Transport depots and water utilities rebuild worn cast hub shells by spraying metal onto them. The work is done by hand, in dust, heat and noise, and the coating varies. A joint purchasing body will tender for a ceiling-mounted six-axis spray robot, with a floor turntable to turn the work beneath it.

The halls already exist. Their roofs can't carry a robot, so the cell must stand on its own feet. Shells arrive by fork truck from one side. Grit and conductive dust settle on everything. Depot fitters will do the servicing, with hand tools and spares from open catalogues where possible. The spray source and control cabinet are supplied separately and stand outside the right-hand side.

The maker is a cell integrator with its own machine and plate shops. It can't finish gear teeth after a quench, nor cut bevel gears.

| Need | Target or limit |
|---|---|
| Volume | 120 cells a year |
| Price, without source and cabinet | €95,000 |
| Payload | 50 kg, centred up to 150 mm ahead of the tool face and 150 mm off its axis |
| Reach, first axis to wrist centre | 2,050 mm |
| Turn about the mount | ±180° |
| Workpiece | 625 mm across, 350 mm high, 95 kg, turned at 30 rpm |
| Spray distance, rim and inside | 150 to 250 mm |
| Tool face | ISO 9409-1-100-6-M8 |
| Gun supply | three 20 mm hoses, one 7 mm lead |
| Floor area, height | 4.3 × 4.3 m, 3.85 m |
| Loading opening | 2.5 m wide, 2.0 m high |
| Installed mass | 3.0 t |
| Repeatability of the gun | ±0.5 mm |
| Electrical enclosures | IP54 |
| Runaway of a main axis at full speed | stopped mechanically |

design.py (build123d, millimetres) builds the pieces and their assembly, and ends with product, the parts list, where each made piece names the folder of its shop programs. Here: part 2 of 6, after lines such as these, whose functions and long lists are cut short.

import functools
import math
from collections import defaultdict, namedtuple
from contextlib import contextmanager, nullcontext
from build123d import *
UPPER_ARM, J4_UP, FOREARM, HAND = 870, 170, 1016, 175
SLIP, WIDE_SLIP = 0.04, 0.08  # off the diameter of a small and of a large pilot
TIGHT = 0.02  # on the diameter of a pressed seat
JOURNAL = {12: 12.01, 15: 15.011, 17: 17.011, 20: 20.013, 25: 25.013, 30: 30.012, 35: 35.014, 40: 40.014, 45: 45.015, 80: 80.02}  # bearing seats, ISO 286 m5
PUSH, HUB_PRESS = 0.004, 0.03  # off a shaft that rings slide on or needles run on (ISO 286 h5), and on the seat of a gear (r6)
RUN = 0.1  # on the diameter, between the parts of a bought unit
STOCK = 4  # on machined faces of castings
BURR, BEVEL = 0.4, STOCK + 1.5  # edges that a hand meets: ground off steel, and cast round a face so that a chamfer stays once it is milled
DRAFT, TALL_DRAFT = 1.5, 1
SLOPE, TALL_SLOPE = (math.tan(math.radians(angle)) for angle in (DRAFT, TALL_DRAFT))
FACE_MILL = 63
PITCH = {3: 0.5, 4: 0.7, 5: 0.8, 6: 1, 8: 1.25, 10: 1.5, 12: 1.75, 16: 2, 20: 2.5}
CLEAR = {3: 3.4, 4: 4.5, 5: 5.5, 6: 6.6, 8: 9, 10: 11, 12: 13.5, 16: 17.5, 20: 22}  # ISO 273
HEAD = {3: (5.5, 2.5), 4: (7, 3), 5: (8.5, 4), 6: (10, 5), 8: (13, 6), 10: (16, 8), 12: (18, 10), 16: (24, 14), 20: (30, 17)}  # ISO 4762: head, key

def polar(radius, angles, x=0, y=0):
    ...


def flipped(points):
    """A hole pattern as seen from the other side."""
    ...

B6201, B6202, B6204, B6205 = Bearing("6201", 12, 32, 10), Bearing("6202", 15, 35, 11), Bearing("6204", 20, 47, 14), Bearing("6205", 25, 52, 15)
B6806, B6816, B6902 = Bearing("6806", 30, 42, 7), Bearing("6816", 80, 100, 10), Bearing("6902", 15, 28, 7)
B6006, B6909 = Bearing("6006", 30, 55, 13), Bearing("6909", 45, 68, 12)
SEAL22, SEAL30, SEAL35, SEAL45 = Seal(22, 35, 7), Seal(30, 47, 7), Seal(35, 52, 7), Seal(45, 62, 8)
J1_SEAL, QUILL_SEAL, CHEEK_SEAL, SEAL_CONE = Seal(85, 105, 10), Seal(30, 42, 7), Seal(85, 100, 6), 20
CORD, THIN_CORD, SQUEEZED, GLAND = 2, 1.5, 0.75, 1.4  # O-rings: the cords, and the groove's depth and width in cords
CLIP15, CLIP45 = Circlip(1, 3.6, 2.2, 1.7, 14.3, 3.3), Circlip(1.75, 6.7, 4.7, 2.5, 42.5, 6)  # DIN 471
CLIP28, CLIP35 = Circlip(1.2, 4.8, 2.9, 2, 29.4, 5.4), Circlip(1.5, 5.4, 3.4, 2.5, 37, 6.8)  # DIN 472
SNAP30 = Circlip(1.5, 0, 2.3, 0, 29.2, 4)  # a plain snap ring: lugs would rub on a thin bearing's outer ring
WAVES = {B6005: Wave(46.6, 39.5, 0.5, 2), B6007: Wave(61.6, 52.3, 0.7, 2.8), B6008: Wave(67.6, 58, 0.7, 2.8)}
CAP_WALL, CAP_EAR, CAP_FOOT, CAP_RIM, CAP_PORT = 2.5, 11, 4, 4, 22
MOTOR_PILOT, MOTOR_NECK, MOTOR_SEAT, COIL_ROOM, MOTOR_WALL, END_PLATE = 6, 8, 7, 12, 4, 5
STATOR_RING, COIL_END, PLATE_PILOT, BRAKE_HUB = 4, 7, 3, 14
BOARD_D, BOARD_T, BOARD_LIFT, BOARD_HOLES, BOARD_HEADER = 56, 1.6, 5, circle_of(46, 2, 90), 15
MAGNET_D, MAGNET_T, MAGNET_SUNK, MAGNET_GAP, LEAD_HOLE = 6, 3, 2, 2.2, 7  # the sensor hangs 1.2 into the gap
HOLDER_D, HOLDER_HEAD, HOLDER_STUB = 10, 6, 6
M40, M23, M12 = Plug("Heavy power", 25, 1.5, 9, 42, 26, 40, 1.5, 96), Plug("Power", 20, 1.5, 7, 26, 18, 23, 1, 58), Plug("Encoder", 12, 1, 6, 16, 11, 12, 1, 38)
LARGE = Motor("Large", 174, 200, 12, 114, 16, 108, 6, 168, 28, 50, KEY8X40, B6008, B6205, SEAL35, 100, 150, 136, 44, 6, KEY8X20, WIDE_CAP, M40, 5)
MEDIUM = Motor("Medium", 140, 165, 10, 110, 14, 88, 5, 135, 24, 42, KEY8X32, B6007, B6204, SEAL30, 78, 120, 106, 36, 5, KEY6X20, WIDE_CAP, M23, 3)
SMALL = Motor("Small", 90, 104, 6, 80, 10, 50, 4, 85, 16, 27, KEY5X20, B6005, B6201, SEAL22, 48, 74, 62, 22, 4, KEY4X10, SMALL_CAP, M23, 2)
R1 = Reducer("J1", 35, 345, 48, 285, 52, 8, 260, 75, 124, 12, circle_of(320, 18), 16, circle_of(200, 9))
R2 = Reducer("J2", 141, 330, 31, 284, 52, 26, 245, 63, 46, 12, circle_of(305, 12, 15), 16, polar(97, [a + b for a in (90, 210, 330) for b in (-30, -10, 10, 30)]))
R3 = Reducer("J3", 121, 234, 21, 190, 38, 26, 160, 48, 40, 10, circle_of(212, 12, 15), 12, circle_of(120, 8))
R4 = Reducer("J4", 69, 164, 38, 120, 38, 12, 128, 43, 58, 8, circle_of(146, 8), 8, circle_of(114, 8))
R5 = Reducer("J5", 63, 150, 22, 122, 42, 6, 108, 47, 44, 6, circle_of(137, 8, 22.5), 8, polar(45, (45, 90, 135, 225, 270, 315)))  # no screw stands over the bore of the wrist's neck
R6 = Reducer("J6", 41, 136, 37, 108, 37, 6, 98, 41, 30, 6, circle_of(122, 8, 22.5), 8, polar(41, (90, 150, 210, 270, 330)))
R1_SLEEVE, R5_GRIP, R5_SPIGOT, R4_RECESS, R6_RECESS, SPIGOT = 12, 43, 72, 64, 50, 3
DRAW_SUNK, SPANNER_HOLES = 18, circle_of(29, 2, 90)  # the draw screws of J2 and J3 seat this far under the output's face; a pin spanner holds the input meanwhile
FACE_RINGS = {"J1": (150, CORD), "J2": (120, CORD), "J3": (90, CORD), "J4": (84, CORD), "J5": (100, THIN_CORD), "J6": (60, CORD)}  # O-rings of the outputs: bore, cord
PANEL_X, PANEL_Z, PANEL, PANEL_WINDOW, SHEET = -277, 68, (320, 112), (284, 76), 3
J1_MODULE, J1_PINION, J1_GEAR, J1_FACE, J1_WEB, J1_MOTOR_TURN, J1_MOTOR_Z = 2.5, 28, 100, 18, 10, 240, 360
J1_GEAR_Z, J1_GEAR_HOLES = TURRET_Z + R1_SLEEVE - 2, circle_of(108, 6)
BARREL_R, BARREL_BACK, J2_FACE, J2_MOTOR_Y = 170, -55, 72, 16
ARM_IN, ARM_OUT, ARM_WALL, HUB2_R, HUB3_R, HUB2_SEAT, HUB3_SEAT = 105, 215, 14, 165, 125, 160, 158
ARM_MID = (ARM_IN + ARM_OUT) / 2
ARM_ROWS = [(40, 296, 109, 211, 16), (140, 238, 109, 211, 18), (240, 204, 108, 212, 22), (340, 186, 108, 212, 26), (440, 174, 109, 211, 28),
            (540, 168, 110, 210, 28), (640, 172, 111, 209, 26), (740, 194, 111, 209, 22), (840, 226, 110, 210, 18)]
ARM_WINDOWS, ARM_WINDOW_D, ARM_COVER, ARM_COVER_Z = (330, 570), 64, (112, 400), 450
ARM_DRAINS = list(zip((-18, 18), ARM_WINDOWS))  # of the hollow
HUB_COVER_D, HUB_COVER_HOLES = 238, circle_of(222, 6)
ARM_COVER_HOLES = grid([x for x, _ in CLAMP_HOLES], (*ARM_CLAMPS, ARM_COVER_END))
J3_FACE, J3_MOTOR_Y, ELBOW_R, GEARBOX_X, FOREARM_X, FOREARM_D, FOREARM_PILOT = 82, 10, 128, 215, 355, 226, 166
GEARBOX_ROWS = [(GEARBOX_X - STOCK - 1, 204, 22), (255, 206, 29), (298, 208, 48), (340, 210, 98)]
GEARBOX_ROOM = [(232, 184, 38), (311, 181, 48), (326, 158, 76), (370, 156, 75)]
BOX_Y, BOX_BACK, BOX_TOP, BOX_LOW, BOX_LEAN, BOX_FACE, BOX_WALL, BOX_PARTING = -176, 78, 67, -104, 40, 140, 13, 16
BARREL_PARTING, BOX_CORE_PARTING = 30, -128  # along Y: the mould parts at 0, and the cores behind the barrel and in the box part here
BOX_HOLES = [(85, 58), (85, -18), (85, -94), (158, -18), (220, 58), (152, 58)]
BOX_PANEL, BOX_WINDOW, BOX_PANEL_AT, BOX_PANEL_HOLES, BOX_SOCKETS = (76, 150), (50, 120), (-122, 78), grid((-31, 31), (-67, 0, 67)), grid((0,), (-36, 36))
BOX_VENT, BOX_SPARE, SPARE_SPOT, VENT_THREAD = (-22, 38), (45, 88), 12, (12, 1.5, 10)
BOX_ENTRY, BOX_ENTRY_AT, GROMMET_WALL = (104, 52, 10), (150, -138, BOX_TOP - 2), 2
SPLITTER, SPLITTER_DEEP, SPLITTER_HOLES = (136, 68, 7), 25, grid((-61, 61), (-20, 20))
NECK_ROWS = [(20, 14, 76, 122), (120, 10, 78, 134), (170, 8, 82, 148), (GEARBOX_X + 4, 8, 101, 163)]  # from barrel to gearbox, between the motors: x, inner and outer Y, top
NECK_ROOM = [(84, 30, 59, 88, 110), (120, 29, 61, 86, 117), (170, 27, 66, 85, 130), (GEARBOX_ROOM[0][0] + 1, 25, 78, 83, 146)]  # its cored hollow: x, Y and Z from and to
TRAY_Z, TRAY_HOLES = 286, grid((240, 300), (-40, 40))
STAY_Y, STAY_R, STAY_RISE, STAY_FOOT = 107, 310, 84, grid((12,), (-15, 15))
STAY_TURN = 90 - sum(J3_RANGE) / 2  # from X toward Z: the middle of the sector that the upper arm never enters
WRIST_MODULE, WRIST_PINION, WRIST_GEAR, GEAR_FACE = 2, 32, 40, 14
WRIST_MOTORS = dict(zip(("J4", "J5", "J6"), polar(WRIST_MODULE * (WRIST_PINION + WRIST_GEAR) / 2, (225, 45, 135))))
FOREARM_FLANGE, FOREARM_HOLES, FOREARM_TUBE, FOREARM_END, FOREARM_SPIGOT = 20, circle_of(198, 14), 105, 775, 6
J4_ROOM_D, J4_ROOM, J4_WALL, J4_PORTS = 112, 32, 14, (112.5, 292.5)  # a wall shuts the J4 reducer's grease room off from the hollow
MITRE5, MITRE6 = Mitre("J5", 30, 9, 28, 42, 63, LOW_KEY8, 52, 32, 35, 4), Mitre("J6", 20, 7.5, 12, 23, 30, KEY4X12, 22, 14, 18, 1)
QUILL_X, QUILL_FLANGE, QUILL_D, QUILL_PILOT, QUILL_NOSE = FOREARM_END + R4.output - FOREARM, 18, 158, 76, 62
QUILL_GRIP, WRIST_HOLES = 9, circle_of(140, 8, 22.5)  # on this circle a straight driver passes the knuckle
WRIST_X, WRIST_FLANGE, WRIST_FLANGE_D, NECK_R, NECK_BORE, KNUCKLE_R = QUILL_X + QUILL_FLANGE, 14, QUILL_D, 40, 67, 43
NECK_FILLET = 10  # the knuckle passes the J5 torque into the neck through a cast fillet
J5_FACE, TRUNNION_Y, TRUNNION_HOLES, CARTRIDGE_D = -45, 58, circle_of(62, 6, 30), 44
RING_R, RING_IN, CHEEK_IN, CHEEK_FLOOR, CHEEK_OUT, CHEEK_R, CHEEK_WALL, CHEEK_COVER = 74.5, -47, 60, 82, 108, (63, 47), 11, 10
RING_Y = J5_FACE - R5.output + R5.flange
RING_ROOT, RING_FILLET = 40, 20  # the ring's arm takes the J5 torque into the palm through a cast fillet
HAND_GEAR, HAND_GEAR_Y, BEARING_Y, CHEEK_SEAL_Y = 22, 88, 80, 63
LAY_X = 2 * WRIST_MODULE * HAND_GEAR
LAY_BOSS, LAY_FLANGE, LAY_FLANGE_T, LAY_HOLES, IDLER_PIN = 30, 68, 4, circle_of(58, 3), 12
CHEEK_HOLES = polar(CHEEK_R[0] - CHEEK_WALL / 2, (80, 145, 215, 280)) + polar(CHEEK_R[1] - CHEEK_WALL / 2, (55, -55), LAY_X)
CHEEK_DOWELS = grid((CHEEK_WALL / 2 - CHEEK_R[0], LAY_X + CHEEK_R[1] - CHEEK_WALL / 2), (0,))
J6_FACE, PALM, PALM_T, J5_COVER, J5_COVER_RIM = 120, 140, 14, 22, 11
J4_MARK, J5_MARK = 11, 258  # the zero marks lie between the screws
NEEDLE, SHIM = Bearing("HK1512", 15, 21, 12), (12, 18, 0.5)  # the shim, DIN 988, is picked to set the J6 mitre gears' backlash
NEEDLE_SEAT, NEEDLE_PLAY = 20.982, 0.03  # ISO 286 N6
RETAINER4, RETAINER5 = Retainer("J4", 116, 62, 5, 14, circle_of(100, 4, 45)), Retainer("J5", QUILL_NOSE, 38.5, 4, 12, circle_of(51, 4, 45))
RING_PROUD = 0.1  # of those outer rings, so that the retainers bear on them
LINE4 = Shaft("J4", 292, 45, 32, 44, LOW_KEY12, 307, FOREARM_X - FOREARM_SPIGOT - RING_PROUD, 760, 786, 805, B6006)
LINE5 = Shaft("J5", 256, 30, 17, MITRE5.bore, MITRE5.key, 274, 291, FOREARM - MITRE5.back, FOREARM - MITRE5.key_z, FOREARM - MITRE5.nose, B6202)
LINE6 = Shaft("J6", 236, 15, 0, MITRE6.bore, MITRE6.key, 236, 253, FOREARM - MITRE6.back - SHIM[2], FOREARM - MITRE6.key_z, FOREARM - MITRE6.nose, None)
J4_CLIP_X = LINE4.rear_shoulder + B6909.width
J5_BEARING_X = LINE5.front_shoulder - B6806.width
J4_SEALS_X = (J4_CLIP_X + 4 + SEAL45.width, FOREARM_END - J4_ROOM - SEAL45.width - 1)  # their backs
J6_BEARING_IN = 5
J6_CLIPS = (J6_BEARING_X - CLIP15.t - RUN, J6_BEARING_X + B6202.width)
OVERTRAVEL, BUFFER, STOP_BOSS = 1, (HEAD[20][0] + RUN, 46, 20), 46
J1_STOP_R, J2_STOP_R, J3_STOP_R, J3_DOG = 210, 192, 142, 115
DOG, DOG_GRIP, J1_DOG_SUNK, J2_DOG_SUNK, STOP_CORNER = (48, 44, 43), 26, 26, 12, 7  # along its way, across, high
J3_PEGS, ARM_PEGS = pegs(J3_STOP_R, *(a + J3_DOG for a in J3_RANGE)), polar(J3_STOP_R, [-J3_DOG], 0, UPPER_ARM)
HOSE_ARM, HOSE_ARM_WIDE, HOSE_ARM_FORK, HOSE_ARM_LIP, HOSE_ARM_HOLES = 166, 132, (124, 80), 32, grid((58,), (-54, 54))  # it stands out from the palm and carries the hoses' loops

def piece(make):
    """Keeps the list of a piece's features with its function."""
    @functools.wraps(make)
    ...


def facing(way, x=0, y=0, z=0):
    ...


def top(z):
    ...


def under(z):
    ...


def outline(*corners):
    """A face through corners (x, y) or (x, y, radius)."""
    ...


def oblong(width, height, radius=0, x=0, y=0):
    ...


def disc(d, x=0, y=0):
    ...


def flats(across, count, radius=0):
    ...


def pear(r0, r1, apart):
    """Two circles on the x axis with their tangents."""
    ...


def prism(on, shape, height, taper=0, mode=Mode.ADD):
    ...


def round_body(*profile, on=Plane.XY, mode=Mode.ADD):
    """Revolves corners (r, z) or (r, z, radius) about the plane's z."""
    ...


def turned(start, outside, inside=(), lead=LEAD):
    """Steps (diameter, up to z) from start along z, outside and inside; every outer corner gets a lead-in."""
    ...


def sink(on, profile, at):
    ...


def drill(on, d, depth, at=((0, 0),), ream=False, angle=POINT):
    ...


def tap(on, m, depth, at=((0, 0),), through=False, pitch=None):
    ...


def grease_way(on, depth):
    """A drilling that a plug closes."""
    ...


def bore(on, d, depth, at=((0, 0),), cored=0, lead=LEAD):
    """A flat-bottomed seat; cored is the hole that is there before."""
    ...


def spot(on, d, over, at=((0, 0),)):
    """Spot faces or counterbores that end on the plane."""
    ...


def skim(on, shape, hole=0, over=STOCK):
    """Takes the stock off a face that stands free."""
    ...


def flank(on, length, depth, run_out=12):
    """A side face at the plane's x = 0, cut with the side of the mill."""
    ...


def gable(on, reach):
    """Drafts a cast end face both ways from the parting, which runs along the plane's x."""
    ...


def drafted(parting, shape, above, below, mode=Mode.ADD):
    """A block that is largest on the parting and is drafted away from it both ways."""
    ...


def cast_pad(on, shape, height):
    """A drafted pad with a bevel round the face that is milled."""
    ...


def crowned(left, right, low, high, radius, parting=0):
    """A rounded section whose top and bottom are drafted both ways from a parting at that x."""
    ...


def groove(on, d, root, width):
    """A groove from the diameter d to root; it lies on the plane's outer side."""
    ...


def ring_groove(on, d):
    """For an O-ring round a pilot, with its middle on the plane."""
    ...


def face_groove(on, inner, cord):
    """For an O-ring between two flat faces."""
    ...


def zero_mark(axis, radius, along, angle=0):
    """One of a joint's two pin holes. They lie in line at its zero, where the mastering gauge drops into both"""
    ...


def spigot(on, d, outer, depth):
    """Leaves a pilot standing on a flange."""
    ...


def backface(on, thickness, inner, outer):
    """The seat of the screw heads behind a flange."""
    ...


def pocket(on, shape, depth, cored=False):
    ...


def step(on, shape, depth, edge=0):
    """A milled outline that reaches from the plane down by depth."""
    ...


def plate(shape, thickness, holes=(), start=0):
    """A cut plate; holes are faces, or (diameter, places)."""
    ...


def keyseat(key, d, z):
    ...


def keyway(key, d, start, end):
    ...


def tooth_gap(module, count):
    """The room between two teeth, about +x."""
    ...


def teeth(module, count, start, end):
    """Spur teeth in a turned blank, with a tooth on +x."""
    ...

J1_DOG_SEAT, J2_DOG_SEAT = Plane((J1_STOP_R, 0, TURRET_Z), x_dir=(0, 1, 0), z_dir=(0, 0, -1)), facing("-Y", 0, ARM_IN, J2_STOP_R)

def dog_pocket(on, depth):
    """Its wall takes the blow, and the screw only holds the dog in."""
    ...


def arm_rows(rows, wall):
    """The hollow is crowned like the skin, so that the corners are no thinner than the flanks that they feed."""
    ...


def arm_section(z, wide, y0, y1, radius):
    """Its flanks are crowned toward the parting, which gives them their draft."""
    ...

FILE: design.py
@functools.cache
def upper_arm_core():
    with BuildPart() as core:
        loft(arm_rows([(180, 220, 109, 211, 22), *ARM_ROWS[2:-2], (720, 186, 111, 209, 24)], ARM_WALL))
        prism(facing("+Y", y=ARM_IN, z=J2_STOP_R), oblong(84, 80, 26), 54, 20, mode=Mode.SUBTRACT)  # the boss of the J2 stop's dog
        for z in ARM_WINDOWS:
            round_body((0, ARM_MID), (ARM_WINDOW_D / 2 + 2, ARM_MID), (ARM_WINDOW_D / 2 - 2, ARM_OUT + 50), (0, ARM_OUT + 50), on=facing("+Y", z=z))
    return core.part


@functools.cache
def upper_arm_pattern():
    inner, outer = ARM_IN - STOCK, ARM_OUT + STOCK
    shoulder, elbow = facing("+Y"), facing("+Y", z=UPPER_ARM)
    with BuildPart() as pattern:
        loft([arm_section(*row) for row in ARM_ROWS])
        round_body((0, inner), (HUB2_R - 2 - BEVEL, inner), (HUB2_R - 2, inner + BEVEL), (HUB2_R, ARM_MID), (HUB2_R - 2, ARM_OUT, 10), (0, ARM_OUT), on=shoulder)
        round_body((0, inner), (HUB3_R - 2 - BEVEL, inner), (HUB3_R - 2, inner + BEVEL), (HUB3_R, ARM_MID), (HUB3_R - 2, outer - BEVEL), (HUB3_R - 2 - BEVEL, outer), (0, outer), on=elbow)
        cast_pad(facing("+Y", 0, ARM_OUT - 15, ARM_COVER_Z), oblong(ARM_COVER[0] + 4, ARM_COVER[1] + 4, 14), 15 + STOCK)
        cast_pad(facing("-Y", y=inner + 16), oblong(84, 80, 14, 0, J2_STOP_R), 16)  # pads of the stops
        prism(facing("-Y", y=inner + 16), disc(STOP_BOSS - 2, *ARM_PEGS[0]), 16, DRAFT)
        for on, r, face in ((shoulder, R2, J2_FACE), (elbow, R3, J3_FACE)):
            ledge, floor = face + r.body - 1, face + r.output - STOCK
            round_body((0, inner - 1), (r.body_d / 2, inner - 1), (r.body_d / 2 - 1, ledge, 3), (r.output_d / 2 - STOCK, ledge), (r.output_d / 2 - STOCK - 1, floor, 3),
                       (32, floor), (30, floor + 7, 3), (0, floor + 7), on=on, mode=Mode.SUBTRACT)
        round_body((0, HUB3_SEAT + 3), (97, HUB3_SEAT + 3, 10), (100, outer + 1), (0, outer + 1), on=elbow, mode=Mode.SUBTRACT)
        for turn in (90, 210, 330):  # three pockets between ribs take the shoulder's screws
            loft([shoulder.offset(y) * (Rot(0, 0, turn) * hub_pocket(grow)) for y, grow in ((HUB2_SEAT + 3, 0), (outer - BEVEL, 3), (outer, 3 + BEVEL))], ruled=True, mode=Mode.SUBTRACT)
    return pattern.part


def hub_pocket(grow):
    with BuildSketch() as sector:
        add(outline((11 - grow, 0), *polar(400, (-60, 60), 11 - grow)))
        Circle(138 + grow, mode=Mode.INTERSECT)
        Circle(42 - grow, mode=Mode.SUBTRACT)
        fillet(sector.vertices(), 12 + grow)
    return sector.face()


ARM_PORTS = facing("+Y", y=ARM_OUT), facing("+Y", 0, HUB3_SEAT + 3, UPPER_ARM)  # grease outlets


@piece
def make_upper_arm():
    cover, lid = facing("+Y", 0, ARM_OUT, ARM_COVER_Z), facing("+Y", 0, ARM_OUT, UPPER_ARM)
    with BuildPart() as arm:
        add(upper_arm_pattern())
        add(upper_arm_core(), mode=Mode.SUBTRACT)
        for z, hub, r, face, seat in ((0, HUB2_R, R2, J2_FACE, HUB2_SEAT), (UPPER_ARM, HUB3_R, R3, J3_FACE, HUB3_SEAT)):
            side, ledge = facing("-Y", 0, ARM_IN, z), face + r.body + 3
            skim(side, disc(2 * hub + 2), r.body_d - 4)
            bore(side, r.body_d + 8, ledge - ARM_IN, cored=r.output_d - 14)
            bore(facing("-Y", 0, ledge, z), r.output_d, face + r.output - ledge, cored=56, lead=1)
            drill(facing("-Y", 0, face + r.output, z), CLEAR[r.output_screw], seat + 4 - face - r.output, flipped(r.output_holes))
            spot(facing("+Y", 0, seat, z), HEAD[r.output_screw][0] + 4, STOCK, r.output_holes)
        for on in ARM_PORTS:
            grease_way(on, on.origin.Y - 130)
        drill(facing("-Y", y=ARM_IN), 6, ARM_WALL + 8, ARM_DRAINS)
        flank(Plane((2.2 - HUB2_R, ARM_IN, 0), x_dir=(-1, 0, 0), z_dir=(0, -1, 0)), 60, ARM_MID - ARM_IN + 1)  # where the gate was
        skim(cover, oblong(ARM_COVER[0] + 8, ARM_COVER[1] + 8))
        skim(lid, disc(2 * HUB3_R + 2), 196)
        tap(cover, 6, 11, ARM_COVER_HOLES)
        tap(lid, 6, 11, HUB_COVER_HOLES)
        skim(J2_DOG_SEAT, oblong(88, 84))
        dog_pocket(J2_DOG_SEAT, J2_DOG_SUNK)
        spot(facing("-Y", y=ARM_IN), STOP_BOSS + 2, STOCK + 1, ARM_PEGS)
        tap(facing("-Y", y=ARM_IN), 20, 34, ARM_PEGS)
        zero_mark(facing("+Y"), HUB2_R - 1, ARM_IN + 14)
        zero_mark(facing("+Y", z=UPPER_ARM), HUB3_R - 1, ARM_IN + 14, 180)
    return arm.part


STAY_SEAT = Plane(Rot(0, 180 - STAY_TURN, 0) * facing("+Y", -STAY_R, STAY_Y).location)
STAY_PAD = Plane(STAY_SEAT.location * Pos(STAY_FOOT[0][0], 0))


def stop_ear(x, y):
    return Pos(x, y) * Rot(0, 0, math.degrees(math.atan2(-y, -x))) * pear(STOP_BOSS / 2 + 1, STOP_BOSS / 2 + 7, 24)


def box_front(y, along):
    """A place on the junction box's slanted face, which is drafted both ways from the parting."""
    out = BOX_FACE - (BOX_Y + abs(y)) * TALL_SLOPE
    return Plane(Rot(0, BOX_LEAN, 0) * Pos(out, y, along) * Rot(0, 0, math.copysign(TALL_DRAFT, y)) * facing("+X").location)


BOX_SLANT = box_front(*BOX_PANEL_AT)
SPARE_SEAT = Plane(Rot(0, BOX_LEAN, 0) * facing("+X", BOX_FACE).location)  # a spot face under the drafted skin


def box_outline(wall=0, y=BOX_Y):
    """The junction box from the side: its slanted face stands upright while the forearm dips to the work."""
    lean, grown = math.radians(BOX_LEAN), (y - BOX_Y) * TALL_SLOPE
    def front(z):
        return (BOX_FACE + grown - wall + z * math.sin(lean)) / math.cos(lean)
    back, high, low = BOX_BACK + wall - grown, (BOX_ENTRY_AT[2] - 1 - wall if wall else BOX_TOP) + grown, BOX_LOW + 2 * wall - grown
    return outline((back, high, 6 + grown), (back, low, 4 + grown), (front(low), low, 4 + grown), (front(high), high, 4 + grown))


@functools.cache
def elbow_pattern():
    axis, parting, face, back, nose = facing("+X", z=J4_UP), facing("-Y"), J3_FACE + STOCK, J3_MOTOR_Y - STOCK, FOREARM_X + STOCK + 1
    with BuildPart() as pattern:
        loft([axis.offset(x) * crowned(-side / 2, side / 2, -side / 2 - 1, side / 2 + 1, r) for x, side, r in GEARBOX_ROWS])
        round_body((0, 318), (100, 318), (FOREARM_D / 2, 328, 6), (FOREARM_D / 2 - 1, nose + 1), (0, nose + 1), on=axis)
        for x, out in ((GEARBOX_ROWS[0][0] + 0.5, -1), (nose, 1)):
            gable(Plane((x, 0, J4_UP), x_dir=(0, 0, 1), z_dir=(out, 0, 0)), FOREARM_D / 2 + 1)
        round_body((0, back), (ELBOW_R - 8, back), (ELBOW_R - 1, back + 14, 12), (ELBOW_R, BARREL_PARTING), (ELBOW_R - 1, face - BEVEL), (ELBOW_R - 1 - BEVEL, face), (0, face), on=facing("+Y"))
        drafted(parting, box_outline(y=0), STOCK + 1 - BOX_Y, J3_FACE - 4)
        loft([facing("+X", x) * crowned(y0, y1, 54, high, 12, BARREL_PARTING) for x, y0, y1, high in NECK_ROWS])  # the neck flares into the gearbox's side wall
        drafted(parting, outline((170, -12), (218, 34, 70), (312, 66, 12), (312, 100), (216, 100), (216, 62), (170, 62)), J3_FACE - 4, J3_FACE - 4)  # and a haunch blends the box into its floor
        for peg in J3_PEGS:
            prism(facing("+Y"), stop_ear(*peg), face, TALL_DRAFT)
        drafted(parting, oblong(92, 32, 4, 270, TRAY_Z + STOCK - 16), 58, 58)  # pads of the tray and of the harness stay
        prism(STAY_PAD.offset(-14), oblong(36, 60, 10), 14 + STOCK, DRAFT)
        prism(facing("+Y", y=BARREL_PARTING), Rot(0, 0, -232) * oblong(90, 44, 10, 150), 40, TALL_DRAFT)  # lifting lug
        round_body((0, back - 1), (51, back - 1), (50, BARREL_PARTING), (51, 36), (89, 36, 6), (91, face + 1), (0, face + 1), on=facing("+Y"), mode=Mode.SUBTRACT)
        prism(facing("-Y", y=face), outline((134, 20, 6), (141, -24, 4), (205, 50, 6), (164, 50, 8)), face - BOX_PARTING, DRAFT, mode=Mode.SUBTRACT)
    return pattern.part


@functools.cache
def gearbox_core():
    """It is balanced on a long print in the nose. All of it tapers away from the room's rear wall, where its box parts."""
    axis, (rear, *_), (mouth, *_) = facing("+X", z=J4_UP), GEARBOX_ROOM[0], GEARBOX_ROOM[-1]
    with BuildPart() as core:
        for y, z in flipped(WRIST_MOTORS.values()):
            round_body((0, -1), (SMALL.pilot / 2 - STOCK + 1, -1), (SMALL.pilot / 2 - STOCK, 23), (0, 23), on=facing("-X", rear, y, J4_UP - z))
        gable(Plane((GEARBOX_ROWS[0][0] + 0.5, 0, J4_UP), x_dir=(0, 0, 1), z_dir=(-1, 0, 0)), FOREARM_D / 2 + 1)
        loft([axis.offset(x) * oblong(side, side, r) for x, side, r in GEARBOX_ROOM], ruled=True)
        loft([facing("+X", x) * oblong(y1 - y0, z1 - z0, 10, (y0 + y1) / 2, (z0 + z1) / 2) for x, y0, y1, z0, z1 in NECK_ROOM], ruled=True)
        round_body((0, mouth), (66, mouth), (62, mouth + 130), (0, mouth + 140), on=axis)
    return core.part


@functools.cache
def junction_core():
    """It stands on a print under the cover's opening, and two tapered stubs make the windows of the socket panel and the harness."""
    with BuildPart() as core:
        prism(BOX_SLANT.offset(-18), oblong(BOX_WINDOW[0] + 1, BOX_WINDOW[1] + 1, 10), 20, DRAFT)
        prism(facing("+Z", *BOX_ENTRY_AT).offset(-17), oblong(BOX_ENTRY[0] + 1, BOX_ENTRY[1] + 1, BOX_ENTRY[2]), 22, DRAFT)
        drafted(facing("-Y"), box_outline(y=0), -BOX_Y, 1, Mode.INTERSECT)
        drafted(facing("-Y", y=BOX_CORE_PARTING), box_outline(BOX_WALL, BOX_CORE_PARTING), BOX_CORE_PARTING - BOX_Y + 70, BOX_FLOOR.origin.Y - BOX_CORE_PARTING)
        prism(facing("+Y"), outline((100, -48, 8), (125, -48, 8), (122, 44, 8), (100, 70, 5)), 32, DRAFT)  # a tongue cores out the heavy wall between barrel and box
    return core.part


LUG_EYE, LUG_HOLE, BOX_DRAINS, BOX_FLOOR = polar(172, [232]), polar(144, [232]), [(146, 8), (174, 38)], facing("-Y", y=2)
J3_PORT = facing("-X", -ELBOW_R, 46)  # grease inlet of the J3 reducer
NOSE_HOLES = [min(FOREARM_HOLES, key=lambda p: math.dist(p, motor)) for motor in WRIST_MOTORS.values()]  # drilled through into the gearbox, to bolt the nose down by; their screws go in with thread sealant
GEARBOX_PORTS = [facing(side, 296, y, J4_UP + 24) for side, y in (("+Y", 104.5), ("-Y", -104.5))]  # grease in and out


@piece
def make_elbow_housing():
    reducer, motor, lid = facing("+Y", y=J3_FACE), facing("-Y", y=J3_MOTOR_Y), facing("-Y", y=BOX_Y)
    front, rear = facing("+X", FOREARM_X, 0, J4_UP), facing("-X", GEARBOX_X, 0, J4_UP)
    motors = flipped(WRIST_MOTORS.values())
    with BuildPart() as housing:
        add(elbow_pattern())
        add([gearbox_core(), junction_core()], mode=Mode.SUBTRACT)
        skim(reducer, disc(2 * J3_STOP_R + STOP_BOSS + 2), 176)
        bore(reducer, R3.body_d, R3.pilot + 1, cored=176, lead=1)
        bore(reducer.offset(36 - J3_FACE + 1), MEDIUM.pilot, 33, cored=98, lead=0)
        tap(reducer, R3.case_screw, 23, R3.case_holes)
        tap(reducer, 20, 34, J3_PEGS)
        pocket(STAY_PAD.offset(STOCK), oblong(40, 64, 11), STOCK)
        tap(STAY_SEAT, 6, 10, STAY_FOOT)
        skim(lid, oblong(176, 184, 0, 158, -19), over=STOCK + 1)
        skim(motor, oblong(206, 270, FACE_MILL / 2, -30), 1)
        bore(motor, MEDIUM.pilot, MOTOR_PILOT, cored=98)
        tap(motor, MEDIUM.screw, 17, MEDIUM.feet)
        tap(lid, 5, 10.3, BOX_HOLES)
        tap(BOX_FLOOR, 8, 15, BOX_DRAINS, through=True)
        drill(facing("-Y", y=30), 6, 41, LUG_HOLE)
        drill(facing("+Y", y=70), 18, 41, flipped(LUG_EYE))
        for port in GEARBOX_PORTS:
            tap(port, 8, 16, through=True)
        skim(front, disc(FOREARM_D + 2), 150, STOCK + 1)
        bore(front, FOREARM_PILOT, FOREARM_SPIGOT + 2, cored=154, lead=1)
        tap(front, 10, 18, FOREARM_HOLES)
        drill(front, 10 - PITCH[10], 48, NOSE_HOLES)
        for seat in (oblong(280, 126, FACE_MILL / 2, 0, -59), oblong(132, 220, FACE_MILL / 2, -59, -11)):
            skim(rear, seat, 1, STOCK + 1)
        bore(rear, SMALL.pilot, 19, motors, cored=70)
        tap(rear, SMALL.screw, 11, [(y + a, z + b) for y, z in motors for a, b in SMALL.feet])
        skim(top(TRAY_Z), oblong(94, 118, 0, 270))
        tap(top(TRAY_Z), 8, 13, TRAY_HOLES)
        tap(BOX_SLANT, 4, 9, BOX_PANEL_HOLES)
        flank(Plane((BOX_ENTRY_AT[0] + 4, BOX_Y, BOX_ENTRY_AT[2]), x_dir=(0, 0, 1), z_dir=(0, -1, 0)), SPLITTER[0] + 36, SPLITTER[1] + 4.5, 0)
        tap(facing("+Z", *BOX_ENTRY_AT), 5, 10.5, SPLITTER_HOLES)
        tap(box_front(*BOX_VENT), VENT_THREAD[0], BOX_WALL + 5, through=True, pitch=VENT_THREAD[1])
        spot(SPARE_SEAT, SPARE_SPOT, STOCK, [BOX_SPARE])
        tap(SPARE_SEAT, 5, 10, [BOX_SPARE])
        grease_way(J3_PORT, ELBOW_R - 86)
        zero_mark(facing("+Y"), ELBOW_R, J3_FACE - 14, 180)
    return housing.part


@functools.cache
def forearm_pattern():
    rear, face, end, tube = -FOREARM_SPIGOT - STOCK, FOREARM_FLANGE + 2, FOREARM_END - FOREARM_X, FOREARM_TUBE / 2
    with BuildPart() as pattern:
        round_body((0, rear - 2), (FOREARM_D / 2, rear - 2), (FOREARM_D / 2, face, 4), (84, face + 4, 4), (82, 50, 40), (tube + 1, 150, 160), (tube, end - 76, 60),
                   (R4.flange_d / 2, end - 30, 12), (R4.flange_d / 2, end + STOCK + 2), (0, end + STOCK + 2))
        gable(under(rear - 1), FOREARM_D / 2 + 1)
        gable(top(end + STOCK), R4.flange_d / 2 + 1)
    return pattern.part


@functools.cache
def forearm_core():
    end, bore_r = FOREARM_END - FOREARM_X, FOREARM_TUBE / 2 - 13
    wall, floor, room = end - J4_ROOM - J4_WALL, end - J4_ROOM + STOCK, J4_ROOM_D / 2 - STOCK
    with BuildPart() as core:
        round_body((0, -70), (23, -70), (23, 19), (29, 25), (68, 26, 8), (68, 50, 30), (bore_r, 148, 120), (bore_r, end - 76, 30), (53, wall - 1, 5), (23, wall), (23, floor), (room, floor + 1, 4), (room, end + 70), (0, end + 70))
    return core.part


FOREARM_PORTS = [Plane(Rot(0, 0, turn) * facing("+X", R4.flange_d / 2, 0, FOREARM_END - FOREARM_X - 21).location) for turn in J4_PORTS]  # grease in and out


@piece
def make_forearm():
    rear, front, way_d = under(-FOREARM_SPIGOT), top(FOREARM_END - FOREARM_X), SEAL45.d - 8
    rear_seal, front_seal = (x - FOREARM_X for x in J4_SEALS_X)
    with BuildPart() as forearm:
        add(forearm_pattern())
        add(forearm_core(), mode=Mode.SUBTRACT)
        skim(rear, disc(FOREARM_D + 2), 40, over=STOCK + 2)
        spigot(rear, FOREARM_PILOT - WIDE_SLIP, FOREARM_D + 2, FOREARM_SPIGOT)
        ring_groove(under(-FOREARM_SPIGOT / 2), FOREARM_PILOT)
        tap(rear, RETAINER4.screw, RETAINER4.length - 1, RETAINER4.holes)
        bore(rear, B6909.seat, B6909.width - RING_PROUD, cored=44)
        bore(under(J4_CLIP_X - FOREARM_X), SEAL45.d, J4_SEALS_X[0] - J4_CLIP_X, cored=44, lead=1)
        bore(under(rear_seal), way_d, 10, cored=44, lead=0)
        drill(under(0), CLEAR[10], FOREARM_FLANGE + 4, FOREARM_HOLES)
        backface(under(0), FOREARM_FLANGE, 178, FOREARM_D + 2)
        skim(front, disc(R4.flange_d + 2), 100, over=STOCK + 1)
        bore(front, R4.body_d, R4.pilot + 1, cored=44, lead=1)
        bore(front.offset(-R4.pilot - 1), J4_ROOM_D, J4_ROOM - R4.pilot - 1, cored=44, lead=0)
        bore(front.offset(-J4_ROOM), SEAL45.d, SEAL45.width + 1, cored=44, lead=1)
        bore(top(front_seal), way_d, 8, cored=44, lead=0)
        tap(front, R4.case_screw, 18, R4.case_holes)
        for port in FOREARM_PORTS:
            grease_way(port, (R4.flange_d - J4_ROOM_D) / 2 + 2)
        zero_mark(front, R4.flange_d / 2, -10, J4_MARK)
    return forearm.part

@functools.cache
def wrist_casting():
    rear, face, side, far = WRIST_X - STOCK, WRIST_X + WRIST_FLANGE + 2, J5_FACE - STOCK, TRUNNION_Y + STOCK
    with BuildPart() as casting:
        round_body((0, rear - 1), (WRIST_FLANGE_D / 2, rear - 1), (WRIST_FLANGE_D / 2, face, 3), (48, face + 3.5), (47, -140, 60), (NECK_R, -105, 80), (NECK_R, 0), (0, 0), on=facing("+X"))
        round_body((0, side - 1), (R5.output_d / 2, side - 1), (R5.output_d / 2 + 1, -22, 5), (KNUCKLE_R + 1, -17, NECK_FILLET + 2), (KNUCKLE_R, far + 1), (0, far + 1), on=facing("+Y"))
        neck = casting.faces().sort_by_distance((-KNUCKLE_R, 0, NECK_R))[0]
        fillet(neck.edges().filter_by(GeomType.BSPLINE), NECK_FILLET)
        for end in (facing("-X", rear), facing("-Y", y=side), facing("+Y", y=far)):
            gable(end, WRIST_FLANGE_D / 2 + 1)
        for z in (-99, 99):  # hollows that the palm swings into
            prism(facing("+Y", -116, -NECK_R, z), disc(120), 2 * NECK_R, mode=Mode.SUBTRACT)
        prism(facing("+X", rear - 1), disc(NECK_BORE), 1 - rear, mode=Mode.SUBTRACT)
        round_body((0, side - 1), (33, side - 1), (33, side + 12), (35, side + 14), (35, 38, 4), (18, 38), (18, far + 1), (0, far + 1), on=facing("+Y"), mode=Mode.SUBTRACT)
    return casting.part


WRIST_PORT, LAY_PORT = facing("+Z", 0, 20, KNUCKLE_R + 0.6), facing("+Z", LAY_X - 6, 9, LAY_BOSS + 2)  # grease for the mitre gears


@piece
def make_wrist_housing():
    rear, reducer, trunnion = facing("-X", WRIST_X), facing("-Y", y=J5_FACE), facing("+Y", y=TRUNNION_Y)
    with BuildPart() as housing:
        add(wrist_casting())
        skim(rear, disc(WRIST_FLANGE_D + 2), NECK_BORE - 2)
        bore(rear, QUILL_PILOT, 13, cored=NECK_BORE - 2)
        drill(rear, CLEAR[8], WRIST_FLANGE + 4, WRIST_HOLES)
        backface(rear, WRIST_FLANGE, 122, WRIST_FLANGE_D + 2)
        skim(reducer, disc(R5.output_d + 4), 62)
        bore(reducer, R5_SPIGOT, 12, cored=64)
        tap(reducer, R5.output_screw, 14, R5.output_holes)
        skim(trunnion, disc(2 * KNUCKLE_R + 4), 32)
        bore(trunnion, CARTRIDGE_D, 29, cored=34)
        tap(trunnion, 6, 14, TRUNNION_HOLES)
        tap(WRIST_PORT, 8, 11, through=True)
        zero_mark(facing("+Y"), R5.output_d / 2 + 0.5, J5_FACE + 10, J5_MARK)
    return housing.part


@functools.cache
def hand_pattern():
    palm, front, near, far, high = J6_FACE - PALM_T, J6_FACE + STOCK, RING_Y - STOCK, CHEEK_OUT + STOCK, RING_R + 1
    with BuildPart() as pattern:
        with BuildPart():
            prism(facing("+X", palm - 1), oblong(PALM + STOCK + 1, PALM, 28, (1 - STOCK) / 2), PALM_T + STOCK + 2)
            drafted(Plane.XY, oblong(front - palm, PALM + STOCK, 0, (front + palm) / 2, (1 - STOCK) / 2), high, high, Mode.INTERSECT)
        with BuildPart():
            prism(facing("-Y", y=RING_IN + 1), pear(RING_R, RING_ROOT, palm), RING_IN - near + 2)
            drafted(Plane.XY, oblong(2 * palm + 12, RING_IN - near, 0, 0, (RING_IN + near) / 2), high, high, Mode.INTERSECT)
        root = [(palm, y, side * z) for y, z in (((RING_IN + RING_Y) / 2, RING_ROOT), (RING_IN, RING_ROOT / 2)) for side in (-1, 1)]
        fillet([pattern.edges().sort_by_distance(at)[0] for at in root], RING_FILLET)
        with BuildPart() as cheek:
            prism(facing("+Y", y=CHEEK_IN - 0.5), pear(*CHEEK_R, LAY_X), far - CHEEK_IN + 1)
            fillet(cheek.edges().group_by(Axis.Y)[0], 6)
            drafted(Plane.XY, oblong(4 * LAY_X, far - CHEEK_IN, 0, 0, (far + CHEEK_IN) / 2), high, high, Mode.INTERSECT)
        round_body((0, -LAY_BOSS - 1), (LAY_BOSS, -LAY_BOSS, LAY_BOSS - 6), (LAY_BOSS, CHEEK_IN + 2), (0, CHEEK_IN + 2), on=facing("+Y", LAY_X))
        round_body((0, LAY_X - 4), (27, LAY_X - 4), (44, palm + 1), (0, palm + 1), on=facing("+X"))
        round_body((0, -8), (10, -8), (9, 0), (0, 0), on=LAY_PORT)
    return pattern.part


@functools.cache
def hand_core():
    """It lies along the J5 axis on a square print at each end, and makes the ring's hole, the bearing's hole and the gear pocket."""
    hole, near, floor, far = R5.body_d / 2 - STOCK, RING_Y - STOCK - 0.5, CHEEK_FLOOR + STOCK, CHEEK_OUT + STOCK + 0.5
    with BuildPart() as core:
        prism(facing("+Y", y=floor - 1), pear(*(r - CHEEK_WALL - STOCK for r in CHEEK_R), LAY_X), far - floor + 2)
        for end in (facing("-Y", LAY_X / 2, floor), facing("+Y", LAY_X / 2, far)):
            gable(end, LAY_X + 10)
        round_body((0, near - 1), (hole, near - 1), (hole, RING_IN + 4), (43, RING_IN + 18), (43, floor + 2), (0, floor + 2), on=facing("+Y"))
        gable(facing("-Y", y=near), hole + 1)
        drafted(Plane.XY, oblong(56, far - near + 80, 0, 0, (far + near) / 2), 28, 28)
    return core.part


@piece
def make_hand_housing():
    ring, cheek, floor, palm = facing("-Y", y=RING_Y), facing("+Y", y=CHEEK_OUT), facing("+Y", y=CHEEK_FLOOR), facing("+X", J6_FACE)
    with BuildPart() as housing:
        add(hand_pattern())
        add(hand_core(), mode=Mode.SUBTRACT)
        skim(ring, oblong(210, 164, 0, 22))
        bore(ring, R5.body_d, RING_IN - RING_Y + 1, cored=R5.body_d - 10)
        tap(ring, R5.case_screw, 14, R5.case_holes)
        skim(cheek, oblong(206, 132, 0, 36))
        pocket(cheek, pear(*(r - CHEEK_WALL for r in CHEEK_R), LAY_X), CHEEK_OUT - CHEEK_FLOOR, cored=True)
        bore(floor, B6816.d, CHEEK_FLOOR - CHEEK_SEAL_Y, cored=84, lead=1)
        bore(facing("+Y", y=CHEEK_SEAL_Y), CHEEK_SEAL.d - 8, CHEEK_SEAL_Y - CHEEK_IN + 1, cored=84, lead=0)
        bore(floor, CARTRIDGE_D, CHEEK_FLOOR, [(LAY_X, 0)])
        tap(facing("+Y", LAY_X, CHEEK_FLOOR), 4, 10, LAY_HOLES)
        tap(cheek, 4, 12, CHEEK_HOLES)
        drill(cheek, 4, 10, CHEEK_DOWELS, ream=True)
        pocket(palm.offset(20), oblong(PALM + 22, PALM + 24, 11, -10), 20)
        bore(palm, R6.body_d, R6.pilot + 1)
        bore(palm.offset(-R6.pilot - 1), 47, J6_FACE - R6.pilot - 1 - LAY_X - 2, lead=0)
        tap(palm, R6.case_screw, PALM_T + 3, R6.case_holes)
        tap(palm, 6, PALM_T, HOSE_ARM_HOLES, through=True)
        tap(LAY_PORT, 8, 13, through=True)
        zero_mark(facing("+Y"), RING_R, RING_IN - 10, J5_MARK)
        zero_mark(palm, PALM / 2, -PALM_T / 2, 270)
    return housing.part


# ======== Servo motors
@piece
def make_front_shield(m):
    back, floor, wave = top(m.shield), top(m.shield - COIL_ROOM), WAVES[m.front].high
    with BuildPart() as shield:
        step(back, flats(m.side, 8, 8), m.shield - m.flange)
        step(under(0), oblong(m.side, m.side, m.screw + 2), m.flange)
        prism(under(0), disc(m.pilot + 2), MOTOR_PILOT)
        spigot(under(-MOTOR_PILOT), m.pilot - WIDE_SLIP, 1.5 * m.side, MOTOR_PILOT)
        ring_groove(under(-MOTOR_PILOT / 2), m.pilot)
        bore(back, m.coil_d, COIL_ROOM)
        bore(floor, m.front.d, m.front.width + wave)
        bore(top(MOTOR_SEAT - wave), m.seal.d, m.seal.width + 3 - wave)
        bore(top(MOTOR_SEAT - m.seal.width - 3), m.seal.bore + 4, 4, lead=0)
        tap(back, m.tie, 3 * m.tie, m.ties)
        drill(under(0), CLEAR[m.screw], m.flange + 1, m.feet)
    return shield.part


@piece
def make_stator(m):
    """The wound pack is the motor's body. A steel ring on each end, ground true to the bore, centres the shields; the coil ends stand free inside."""
    coil, end = m.coil_d - 4, m.housing_z + COIL_END
    with BuildPart() as stator:
        turned(m.shield - COIL_END, [(coil, m.shield - STATOR_RING), (m.coil_d - SLIP, m.housing_z + STATOR_RING), (coil, end)], [(m.rotor_d + 1, end)])
        plate(flats(m.side, 8, 8), m.stack, [(m.coil_d - 8, [(0, 0)]), (CLEAR[m.tie], m.ties)], m.shield)
    return stator.part


@piece
def make_rotor(m):
    with BuildPart() as rotor:
        turned(m.shield, [(m.rotor_d, m.housing_z)], [(m.core_d, m.housing_z)])
        with Locations((0, 0, m.shield + m.stack / 2)), PolarLocations(m.rotor_d / 2, 8):
            Box(6, 3, m.stack, mode=Mode.SUBTRACT)  # gaps between the eight magnets
    return rotor.part


def draw_screw(m):
    return 10 if m.end_d > 20 else 6


def motor_seats(m):
    """Diameters, each up to a z: the shaft end, the lip seal's hardened track and the front bearing's seat, and the rear bearing's."""
    return [(m.end_d - SLIP / 2, -MOTOR_NECK), (m.seal.bore, MOTOR_SEAT - 1), (JOURNAL[m.front.bore], m.shield - COIL_ROOM)], [(JOURNAL[m.rear.bore], m.brake_z - 2)]


@piece
def make_motor_shaft(m):
    """The seal's track is a step of its own: the front bearing passes over it, and its face is the shoulder that the pinion is drawn against."""
    end, (front, rear) = m.magnet_z + MAGNET_SUNK - HOLDER_HEAD, motor_seats(m)
    with BuildPart() as shaft:
        turned(m.tip_z, [*front, (m.collar_d, m.shield), (m.core_d + 2 * TIGHT, m.rear_z), *rear, (m.hub_d - SLIP, end)])
        bore(top(end), MAGNET_D, HOLDER_STUB + 1, lead=0)
        tap(under(m.tip_z), draw_screw(m), 2 * draw_screw(m))
        keyseat(m.key, m.end_d, m.key_z)
        keyseat(m.brake_key, m.hub_d, m.brake_key_z)
    return shaft.part


@piece
def make_magnet_holder():
    """Brass: it keeps the steel shaft from shorting the magnet's field."""
    with BuildPart() as holder:
        turned(-HOLDER_STUB, [(MAGNET_D - SLIP, 0), (HOLDER_D, HOLDER_HEAD)])
        bore(top(HOLDER_HEAD), MAGNET_D + RUN, MAGNET_SUNK, lead=0)
    return holder.part


@piece
def make_rear_housing(m):
    front, floor = under(m.housing_z), top(m.brake_z)
    with BuildPart() as housing:
        step(top(m.plate_z), flats(m.side, 8, 8), m.plate_z - m.housing_z)
        bore(top(m.plate_z), m.room_d, m.plate_z - m.brake_z)
        bore(front, m.coil_d, COIL_ROOM)
        bore(front.offset(-COIL_ROOM), m.rear.seat, m.rear.width)
        bore(front.offset(-COIL_ROOM - m.rear.width), m.rear.d - 6, MOTOR_WALL + 1, lead=0)
        tap(front.offset(-COIL_ROOM), m.brake_screw, m.rear.width + MOTOR_WALL, m.brake_holes, through=True)
        drill(front, CLEAR[m.tie], m.plate_z - m.housing_z, m.ties)
        drill(floor, LEAD_HOLE, m.rear.width + MOTOR_WALL + 1, polar(m.brake_d / 2 + 1.5, m.lead_turns))
        tap(facing("+X", m.side / 2, 0, m.socket_z), m.plug.stub, (m.side - m.brake_d) / 2, through=True, pitch=m.plug.stub_pitch)
    return housing.part


@piece
def make_brake(m):
    """Mounting flange, room for the lined disc, armature and coil body."""
    z, hub = m.brake_z, m.hub_d + BRAKE_HUB + RUN
    with BuildPart() as brake:
        turned(z, [(m.brake_d, z + m.brake)], [(hub, z + 4), (m.brake_d - 5 * m.brake_screw + RUN, z + 9), (hub, z + m.brake)])
        drill(top(z + m.brake), CLEAR[m.brake_screw], m.brake, m.brake_holes)
    return brake.part


@piece
def make_brake_disc(m):
    z, hub, end = m.brake_z, m.hub_d + BRAKE_HUB, m.brake_z + m.brake_key.length + 3
    with BuildPart() as lining:
        turned(z + 1, [(hub, z + 4 + RUN), (m.brake_d - 5 * m.brake_screw, z + 9 - RUN), (hub, end)], [(m.hub_d, end)])
        keyway(m.brake_key, m.hub_d, z + 1, end)
    return lining.part


@piece
def make_end_plate(m):
    """The board's threads are jigged from its pilot, which brings the sensor onto the shaft's axis."""
    inside, thick = under(m.plate_z - PLATE_PILOT), END_PLATE + PLATE_PILOT
    with BuildPart() as lid:
        plate(flats(m.side, 8, 8), thick, [(m.hub_d + 4, [(0, 0)])], m.plate_z - PLATE_PILOT)
        spigot(inside, m.room_d - WIDE_SLIP, 1.1 * m.side, PLATE_PILOT)
        tap(inside, 3, thick, BOARD_HOLES, through=True)
        drill(top(m.cap_z), CLEAR[m.tie], END_PLATE, m.ties)
        tap(top(m.cap_z), 4, thick if m is LARGE else END_PLATE, m.cap.ears, through=True)
    return lid.part


def cap_port(cap):
    return Plane(Rot(0, 0, cap.port_turn) * Pos(cap.across / 2 - CAP_PORT * SLOPE, 0, CAP_PORT) * Rot(0, -DRAFT, 0) * facing("+X").location)


def cap_body(cap, wall=0):
    with BuildPart() as body:
        prism(Plane.XY, flats(cap.across - 2 * wall, 8, 12 - wall), cap.height - wall, DRAFT)
        fillet(body.edges().group_by(Axis.Z)[-1], 7 - wall)
        if not wall:
            prism(Plane.XY, disc(cap.ring + 2 * CAP_RIM), CAP_FOOT, DRAFT)
            for x, y in cap.ears:
                prism(Plane(Pos(x, y) * Rot(0, 0, math.degrees(math.atan2(y, x))) * Pos(-4, 0)), oblong(CAP_EAR + 7, CAP_EAR, 4), CAP_FOOT, DRAFT)
    return body.part


def cap_moulding(cap):
    with BuildPart() as shell:
        add(cap_body(cap))
        add(cap_body(cap, CAP_WALL), mode=Mode.SUBTRACT)
        sink(Plane.XY, [(0, 0), (CLEAR[4] / 2, 0), (CLEAR[4] / 2, CAP_FOOT), (0, CAP_FOOT)], cap.ears)
        face_groove(under(0), cap.ring, THIN_CORD)
    return shell.part


@piece
def make_encoder_cap(cap):
    with BuildPart() as shell:
        add(cap_moulding(cap))
        drill(cap_port(cap), M12.stub + 2 * RUN, CAP_WALL + 1)
    return shell.part


@piece
def make_encoder_board():
    with BuildPart() as board:
        plate(disc(BOARD_D), BOARD_T, [(3.2, BOARD_HOLES)])
    return board.part


@piece
def make_socket(p):
    with BuildPart() as socket:
        turned(-p.stub_length, [(p.stub, 0), (p.body, p.high + p.body / 2 + 1)])
        prism(facing("+X", z=p.high), disc(p.nose), p.body / 2 + 10)
    return socket.part


@piece
def make_plug(p):
    with BuildPart() as plug:
        r, start = p.nose / 2, p.body / 2 + 2
        round_body((r, start), (r + 2, start), (r + 2, start + 12), (r + 0.5, start + 13), (r + 0.5, p.long - 10), (r - 2, p.long), (0, p.long), (0, start + 8), (r, start + 8), on=facing("+X", z=p.high))
    return plug.part


# ======== Reducers
def waist(r):
    return min(r.output_d, r.body_d - 8) - 6


@piece
def make_reducer_case(r):
    nose = [(r.body_d - WIDE_SLIP, r.body)] * (r.body > r.flange)
    with BuildPart() as case:
        turned(-r.pilot, [(r.body_d - WIDE_SLIP, 0), (r.flange_d, r.flange), *nose], [(waist(r) + 6 + RUN, r.flange / 4), (waist(r) + RUN, r.flange / 2), (r.output_d + RUN - WIDE_SLIP, r.body)])
        ring_groove(under(-r.pilot / 2), r.body_d)
        drill(top(r.flange), CLEAR[r.case_screw], r.flange, r.case_holes)
        if r is not R5:
            spot(top(case_grip(r)), HEAD[r.case_screw][0] + 1, r.case_screw + 1, r.case_holes)
    return case.part


def case_grip(r):
    return r.flange - r.case_screw - 1


@piece
def make_reducer_output(r):
    nose = [(R5_SPIGOT - SLIP, r.output + SPIGOT)] * (r is R5)
    low, high = r.flange / 4 - RUN / 2, r.flange / 2 + RUN / 2
    with BuildPart() as carrier:
        turned(-r.pilot, [(waist(r) + 6, low), (waist(r), high), (r.output_d - WIDE_SLIP, r.output), *nose], [(r.input_d + SLIP, low), (r.input_d + 6 + RUN, high), (r.input_d + SLIP, r.output + SPIGOT * len(nose))])
        if r is R5:
            drill(top(r.output), CLEAR[r.output_screw], R5_GRIP, r.output_holes)
            spot(under(r.output - R5_GRIP), HEAD[r.output_screw][0] + 1, r.output, r.output_holes)
        else:
            tap(top(r.output), r.output_screw, 1.75 * r.output_screw + 1, r.output_holes)
        face_groove(top(r.output), *FACE_RINGS[r.name])
        if r in (R4, R6):
            bore(top(r.output), R4_RECESS if r is R4 else R6_RECESS, SPIGOT + 1)
    return carrier.part


R5_Y = J5_FACE - R5.output


@piece
def make_reducer_input(r):
    d, end = r.input_d - SLIP, r.output - 7
    journal = [(d, r.flange / 4), (r.input_d + 6, r.flange / 2), (d, end)]
    with BuildPart() as shaft:
        if r is R1:
            turned(-R1_SLEEVE, [*journal[:2], (d, r.body)], [(J1_SEAL.bore + 6, r.body)])
            tap(under(-R1_SLEEVE), 6, 12, J1_GEAR_HOLES)
        elif r is R4:
            turned(2 - r.pilot, journal, [(LINE4.seat, end)])
            keyway(LINE4.key, LINE4.seat, 2 - r.pilot, end)
        elif r is R5:
            turned(2 - r.pilot, [*journal[:2], (d, -R5_Y - MITRE5.back), (MITRE5.bore + HUB_PRESS, -R5_Y - MITRE5.nose)])
            keyseat(MITRE5.key, MITRE5.bore, -R5_Y - MITRE5.key_z)
        elif r is R6:
            turned(LAY_X - J6_FACE + MITRE6.nose, [(MITRE6.bore + HUB_PRESS, LAY_X - J6_FACE + MITRE6.back), *journal])
            keyseat(MITRE6.key, MITRE6.bore, LAY_X - J6_FACE + MITRE6.key_z)
        else:
            m, seat = (LARGE, J2_MOTOR_Y - J2_FACE) if r is R2 else (MEDIUM, J3_MOTOR_Y - J3_FACE)
            draw = draw_screw(m)
            turned(seat + MOTOR_NECK, journal, [(m.end_d, seat - m.tip_z + 2), (CLEAR[draw], r.output - DRAW_SUNK), (HEAD[draw][0] + 1, end)])
            drill(top(end), 4, 6, SPANNER_HOLES)
            keyway(m.key, m.end_d, seat + MOTOR_NECK, seat - m.tip_z)
    return shaft.part


# ======== Gears and shafts
# The spur gears run at up to 13.4 m/s. They are quenched and tempered before they are cut, and their flanks are skived last, true to the ground bore, so that no quench warps them.
# The flanks bear 420 MPa at rated torque and 710 at peak, within the 770 that this steel endures; against wear they go out to be nitrided at 520 C, which leaves them true.
def over_teeth(module, count):
    return module * (count + 2)


@piece
def make_centre_gear():
    with BuildPart() as gear:
        turned(0, [(over_teeth(J1_MODULE, J1_GEAR), J1_FACE)], [(R1.input_d, 2), (J1_SEAL.bore + 6, J1_WEB), (R1.input_d + 2, J1_FACE)])
        drill(top(J1_WEB), CLEAR[6], J1_WEB - 1, J1_GEAR_HOLES)
        teeth(J1_MODULE, J1_GEAR, 0, J1_FACE)
    return gear.part


@piece
def make_pinion(m, module, count, face, length):
    """It stands on the motor shaft's shoulder, keyed, and is drawn home by a screw."""
    room = [(m.end_d + 2 * m.key.rise + 2.4, length)] * (length > m.end + 1)
    with BuildPart() as pinion:
        turned(0, [(m.end_d + 18, length - face), (over_teeth(module, count), length)], [(m.end_d, m.end + 1), *room])
        keyway(m.key, m.end_d, 0, m.end + 1)
        teeth(module, count, length - face, length)
    return pinion.part


J1_PINION_SIZES = (LARGE, J1_MODULE, J1_PINION, J1_FACE + 2, J1_MOTOR_Z - MOTOR_NECK - J1_GEAR_Z)
PINION_SIZES = {line.name: (SMALL, WRIST_MODULE, WRIST_PINION, GEAR_FACE + 2, line.gear_x + GEAR_FACE + 1 - GEARBOX_X - MOTOR_NECK) for line in (LINE4, LINE5, LINE6)}


@piece
def make_line_gear(line):
    """It drives one of the nested shafts and carries the bearing of the next."""
    end = line.rear_shoulder - line.gear_x
    seat = [(line.nests.seat, line.nests.width + J6_BEARING_IN * (line is LINE5))] if line.nests else []
    hub = [(line.seat + 22, end - SHEET - 2), (line.seat + 9, end)] if line is LINE4 else [(line.seat + 20, end)]  # the long one also bears on an inner ring
    with BuildPart() as gear:
        turned(0, [(over_teeth(WRIST_MODULE, WRIST_GEAR), GEAR_FACE), *hub], [*seat, (line.seat, end)], lead=0.3)
        if line is LINE5:
            groove(under(J6_BEARING_IN), B6202.d, CLIP35.groove, CLIP35.t + RUN)
        keyway(line.key, line.seat, 0, end)
        teeth(WRIST_MODULE, WRIST_GEAR, 0, GEAR_FACE)
    return gear.part


def rear_key(line):
    return (line.start + line.rear_shoulder) / 2


def line_steps(line):
    """Diameters, each up to an x. Only a bearing's own seat is tight; all else slides over the body."""
    seat, body = line.seat + HUB_PRESS, line.d - PUSH
    if line is LINE4:
        ahead = [(JOURNAL[line.d], J4_CLIP_X + 1), (body, line.front_shoulder), (line.seat - SLIP, line.end)]
    elif line is LINE5:  # the gear doesn't squeeze the tube over the needle cup
        ahead = [(body, J5_BEARING_X - SNAP30.t / 2), (JOURNAL[line.d], line.front_shoulder), (seat, line.end - NEEDLE.width), (line.seat - RUN, line.end)]
    else:
        ahead = [(body, line.front_shoulder), (seat, line.end)]
    return [(seat, line.rear_shoulder), *ahead]


@piece
def make_line_shaft(line):
    length = line.end - line.start
    inside = [(line.bore, length - NEEDLE.width), (NEEDLE_SEAT, length)] if line is LINE5 else [(line.bore, length)]
    with BuildPart() as shaft:
        turned(0, [(d, x - line.start) for d, x in line_steps(line)], inside, lead=0.3)
        if line is LINE4:
            groove(under(J4_CLIP_X - line.start + CLIP45.t + RUN), line.d, CLIP45.groove, CLIP45.t + RUN)
        elif line is LINE5:
            groove(top(J5_BEARING_X - SNAP30.t - RUN - line.start), line.d, SNAP30.groove, SNAP30.t + RUN)
        else:
            for x in J6_CLIPS:
                groove(under(x - line.start + CLIP15.t + RUN), line.d, CLIP15.groove, CLIP15.t + RUN)
        for x in (rear_key(line), line.front_key):
            keyseat(line.key, line.seat, x - line.start)
    return shaft.part


@piece
def make_mitre(g):
    """Straight mitre gear with its apex at the origin and a tooth on +x."""
    pitch, k = WRIST_MODULE * g.teeth / 2, math.sqrt(0.5)
    toe = 1 - g.face * k / pitch
    crown, heel = (pitch + WRIST_MODULE * k, pitch - WRIST_MODULE * k), (pitch - 1.5 * WRIST_MODULE * k, pitch + 1.5 * WRIST_MODULE * k)
    gaps = [Plane((0, 0, 2 * pitch * s), x_dir=(1, 0, -1), z_dir=(1, 0, 1)) * tooth_gap(WRIST_MODULE * s, g.teeth / k) for s in (toe - 0.03, 1.03)]
    room = Solid.make_loft([gap.outer_wire() for gap in gaps], True)
    with BuildPart() as gear:
        round_body((g.bore / 2, heel[1] * toe), (heel[0] * toe, heel[1] * toe), (crown[0] * toe, crown[1] * toe), crown, heel, (g.hub_d / 2, heel[1]),
                   (g.hub_d / 2, g.back - g.boss), (g.boss_d / 2, g.back - g.boss), (g.boss_d / 2, g.back), (g.bore / 2 + 0.3, g.back), (g.bore / 2, g.back - 0.3))
        add([Rot(0, 0, 360 * (n + 0.5) / g.teeth) * room for n in range(g.teeth)], mode=Mode.SUBTRACT)
        keyway(g.key, g.bore, 0, g.back)
    return gear.part


QUILL_RING_Z, TRUNNION_RING_Y = QUILL_FLANGE + 5, TRUNNION_Y - 5


@piece
def make_quill():
    """It sits between the J4 output and the wrist, and carries the J5 tube up to its mitre gear."""
    end, shoulder = -MITRE5.back - RING_PROUD - QUILL_X, J5_BEARING_X - FOREARM - QUILL_X
    with BuildPart() as quill:
        turned(-SPIGOT, [(R4_RECESS - SLIP, 0), (QUILL_D, QUILL_FLANGE), (QUILL_PILOT - SLIP, QUILL_FLANGE + 12), (QUILL_NOSE, end)],
               [(QUILL_SEAL.d, QUILL_SEAL.width + 1 - SPIGOT), (B6806.d - 4, shoulder), (B6806.seat, end)])
        ring_groove(top(QUILL_RING_Z), QUILL_PILOT)
        drill(under(0), CLEAR[R4.output_screw], QUILL_FLANGE, R4.output_holes)
        spot(top(QUILL_GRIP), HEAD[R4.output_screw][0] + 1, QUILL_FLANGE - QUILL_GRIP, R4.output_holes)
        tap(under(0), 8, QUILL_FLANGE, WRIST_HOLES, through=True)
        tap(top(end), RETAINER5.screw, RETAINER5.length - 1, RETAINER5.holes)
        zero_mark(Plane.XY, QUILL_D / 2, QUILL_FLANGE / 2, J4_MARK)
    return quill.part


@piece
def make_retainer(r):
    with BuildPart() as retainer:
        plate(disc(r.d), SHEET, [disc(r.bore), (CLEAR[r.screw], r.holes)])
    return retainer.part


def cartridge_bores(end):
    """The outer rings slide. The mitre gear's thrust seats the first, and the second has end play."""
    return [(B6902.d, MITRE6.back + B6902.width), (B6902.d - 3, BEARING_Y - B6902.width - RUN), (B6902.d, end)]


@piece
def make_trunnion():
    with BuildPart() as trunnion:
        turned(MITRE6.back, [(CARTRIDGE_D - SLIP, TRUNNION_Y), (CHEEK_SEAL.bore, BEARING_Y - B6816.width), (JOURNAL[B6816.bore], BEARING_Y)], cartridge_bores(BEARING_Y), lead=0.8)
        ring_groove(under(TRUNNION_RING_Y), CARTRIDGE_D)
        drill(top(BEARING_Y), CLEAR[6], BEARING_Y - TRUNNION_Y, TRUNNION_HOLES)
    return trunnion.part


@piece
def make_lay_cartridge():
    end = CHEEK_FLOOR + LAY_FLANGE_T
    with BuildPart() as cartridge:
        turned(MITRE6.back, [(CARTRIDGE_D - SLIP, CHEEK_FLOOR), (LAY_FLANGE, end)], cartridge_bores(end))
        drill(top(end), CLEAR[4], LAY_FLANGE_T, LAY_HOLES)
    return cartridge.part


HAND_KEY_Y = HAND_GEAR_Y + 4
CROSS_STEPS = [(MITRE6.bore + HUB_PRESS, MITRE6.back), (JOURNAL[B6902.bore], MITRE6.back + B6902.width), (B6902.bore + 3, BEARING_Y - B6902.width),
               (JOURNAL[B6902.bore], BEARING_Y), (MITRE6.bore + HUB_PRESS, HAND_GEAR_Y + GEAR_FACE)]


@piece
def make_cross_shaft():
    with BuildPart() as shaft:
        turned(MITRE6.nose, CROSS_STEPS, lead=0.3)
        for y in (MITRE6.key_z, HAND_KEY_Y):
            keyseat(MITRE6.key, MITRE6.bore, y)
    return shaft.part


@piece
def make_hand_gear():
    end = HAND_GEAR_Y + GEAR_FACE
    with BuildPart() as gear:
        turned(BEARING_Y, [(19, BEARING_Y + 1.5), (26, HAND_GEAR_Y), (over_teeth(WRIST_MODULE, HAND_GEAR), end)], [(MITRE6.bore, end)])
        keyway(MITRE6.key, MITRE6.bore, BEARING_Y, end)
        teeth(WRIST_MODULE, HAND_GEAR, HAND_GEAR_Y, end)
    return gear.part


IDLER_Y = HAND_GEAR_Y + 3
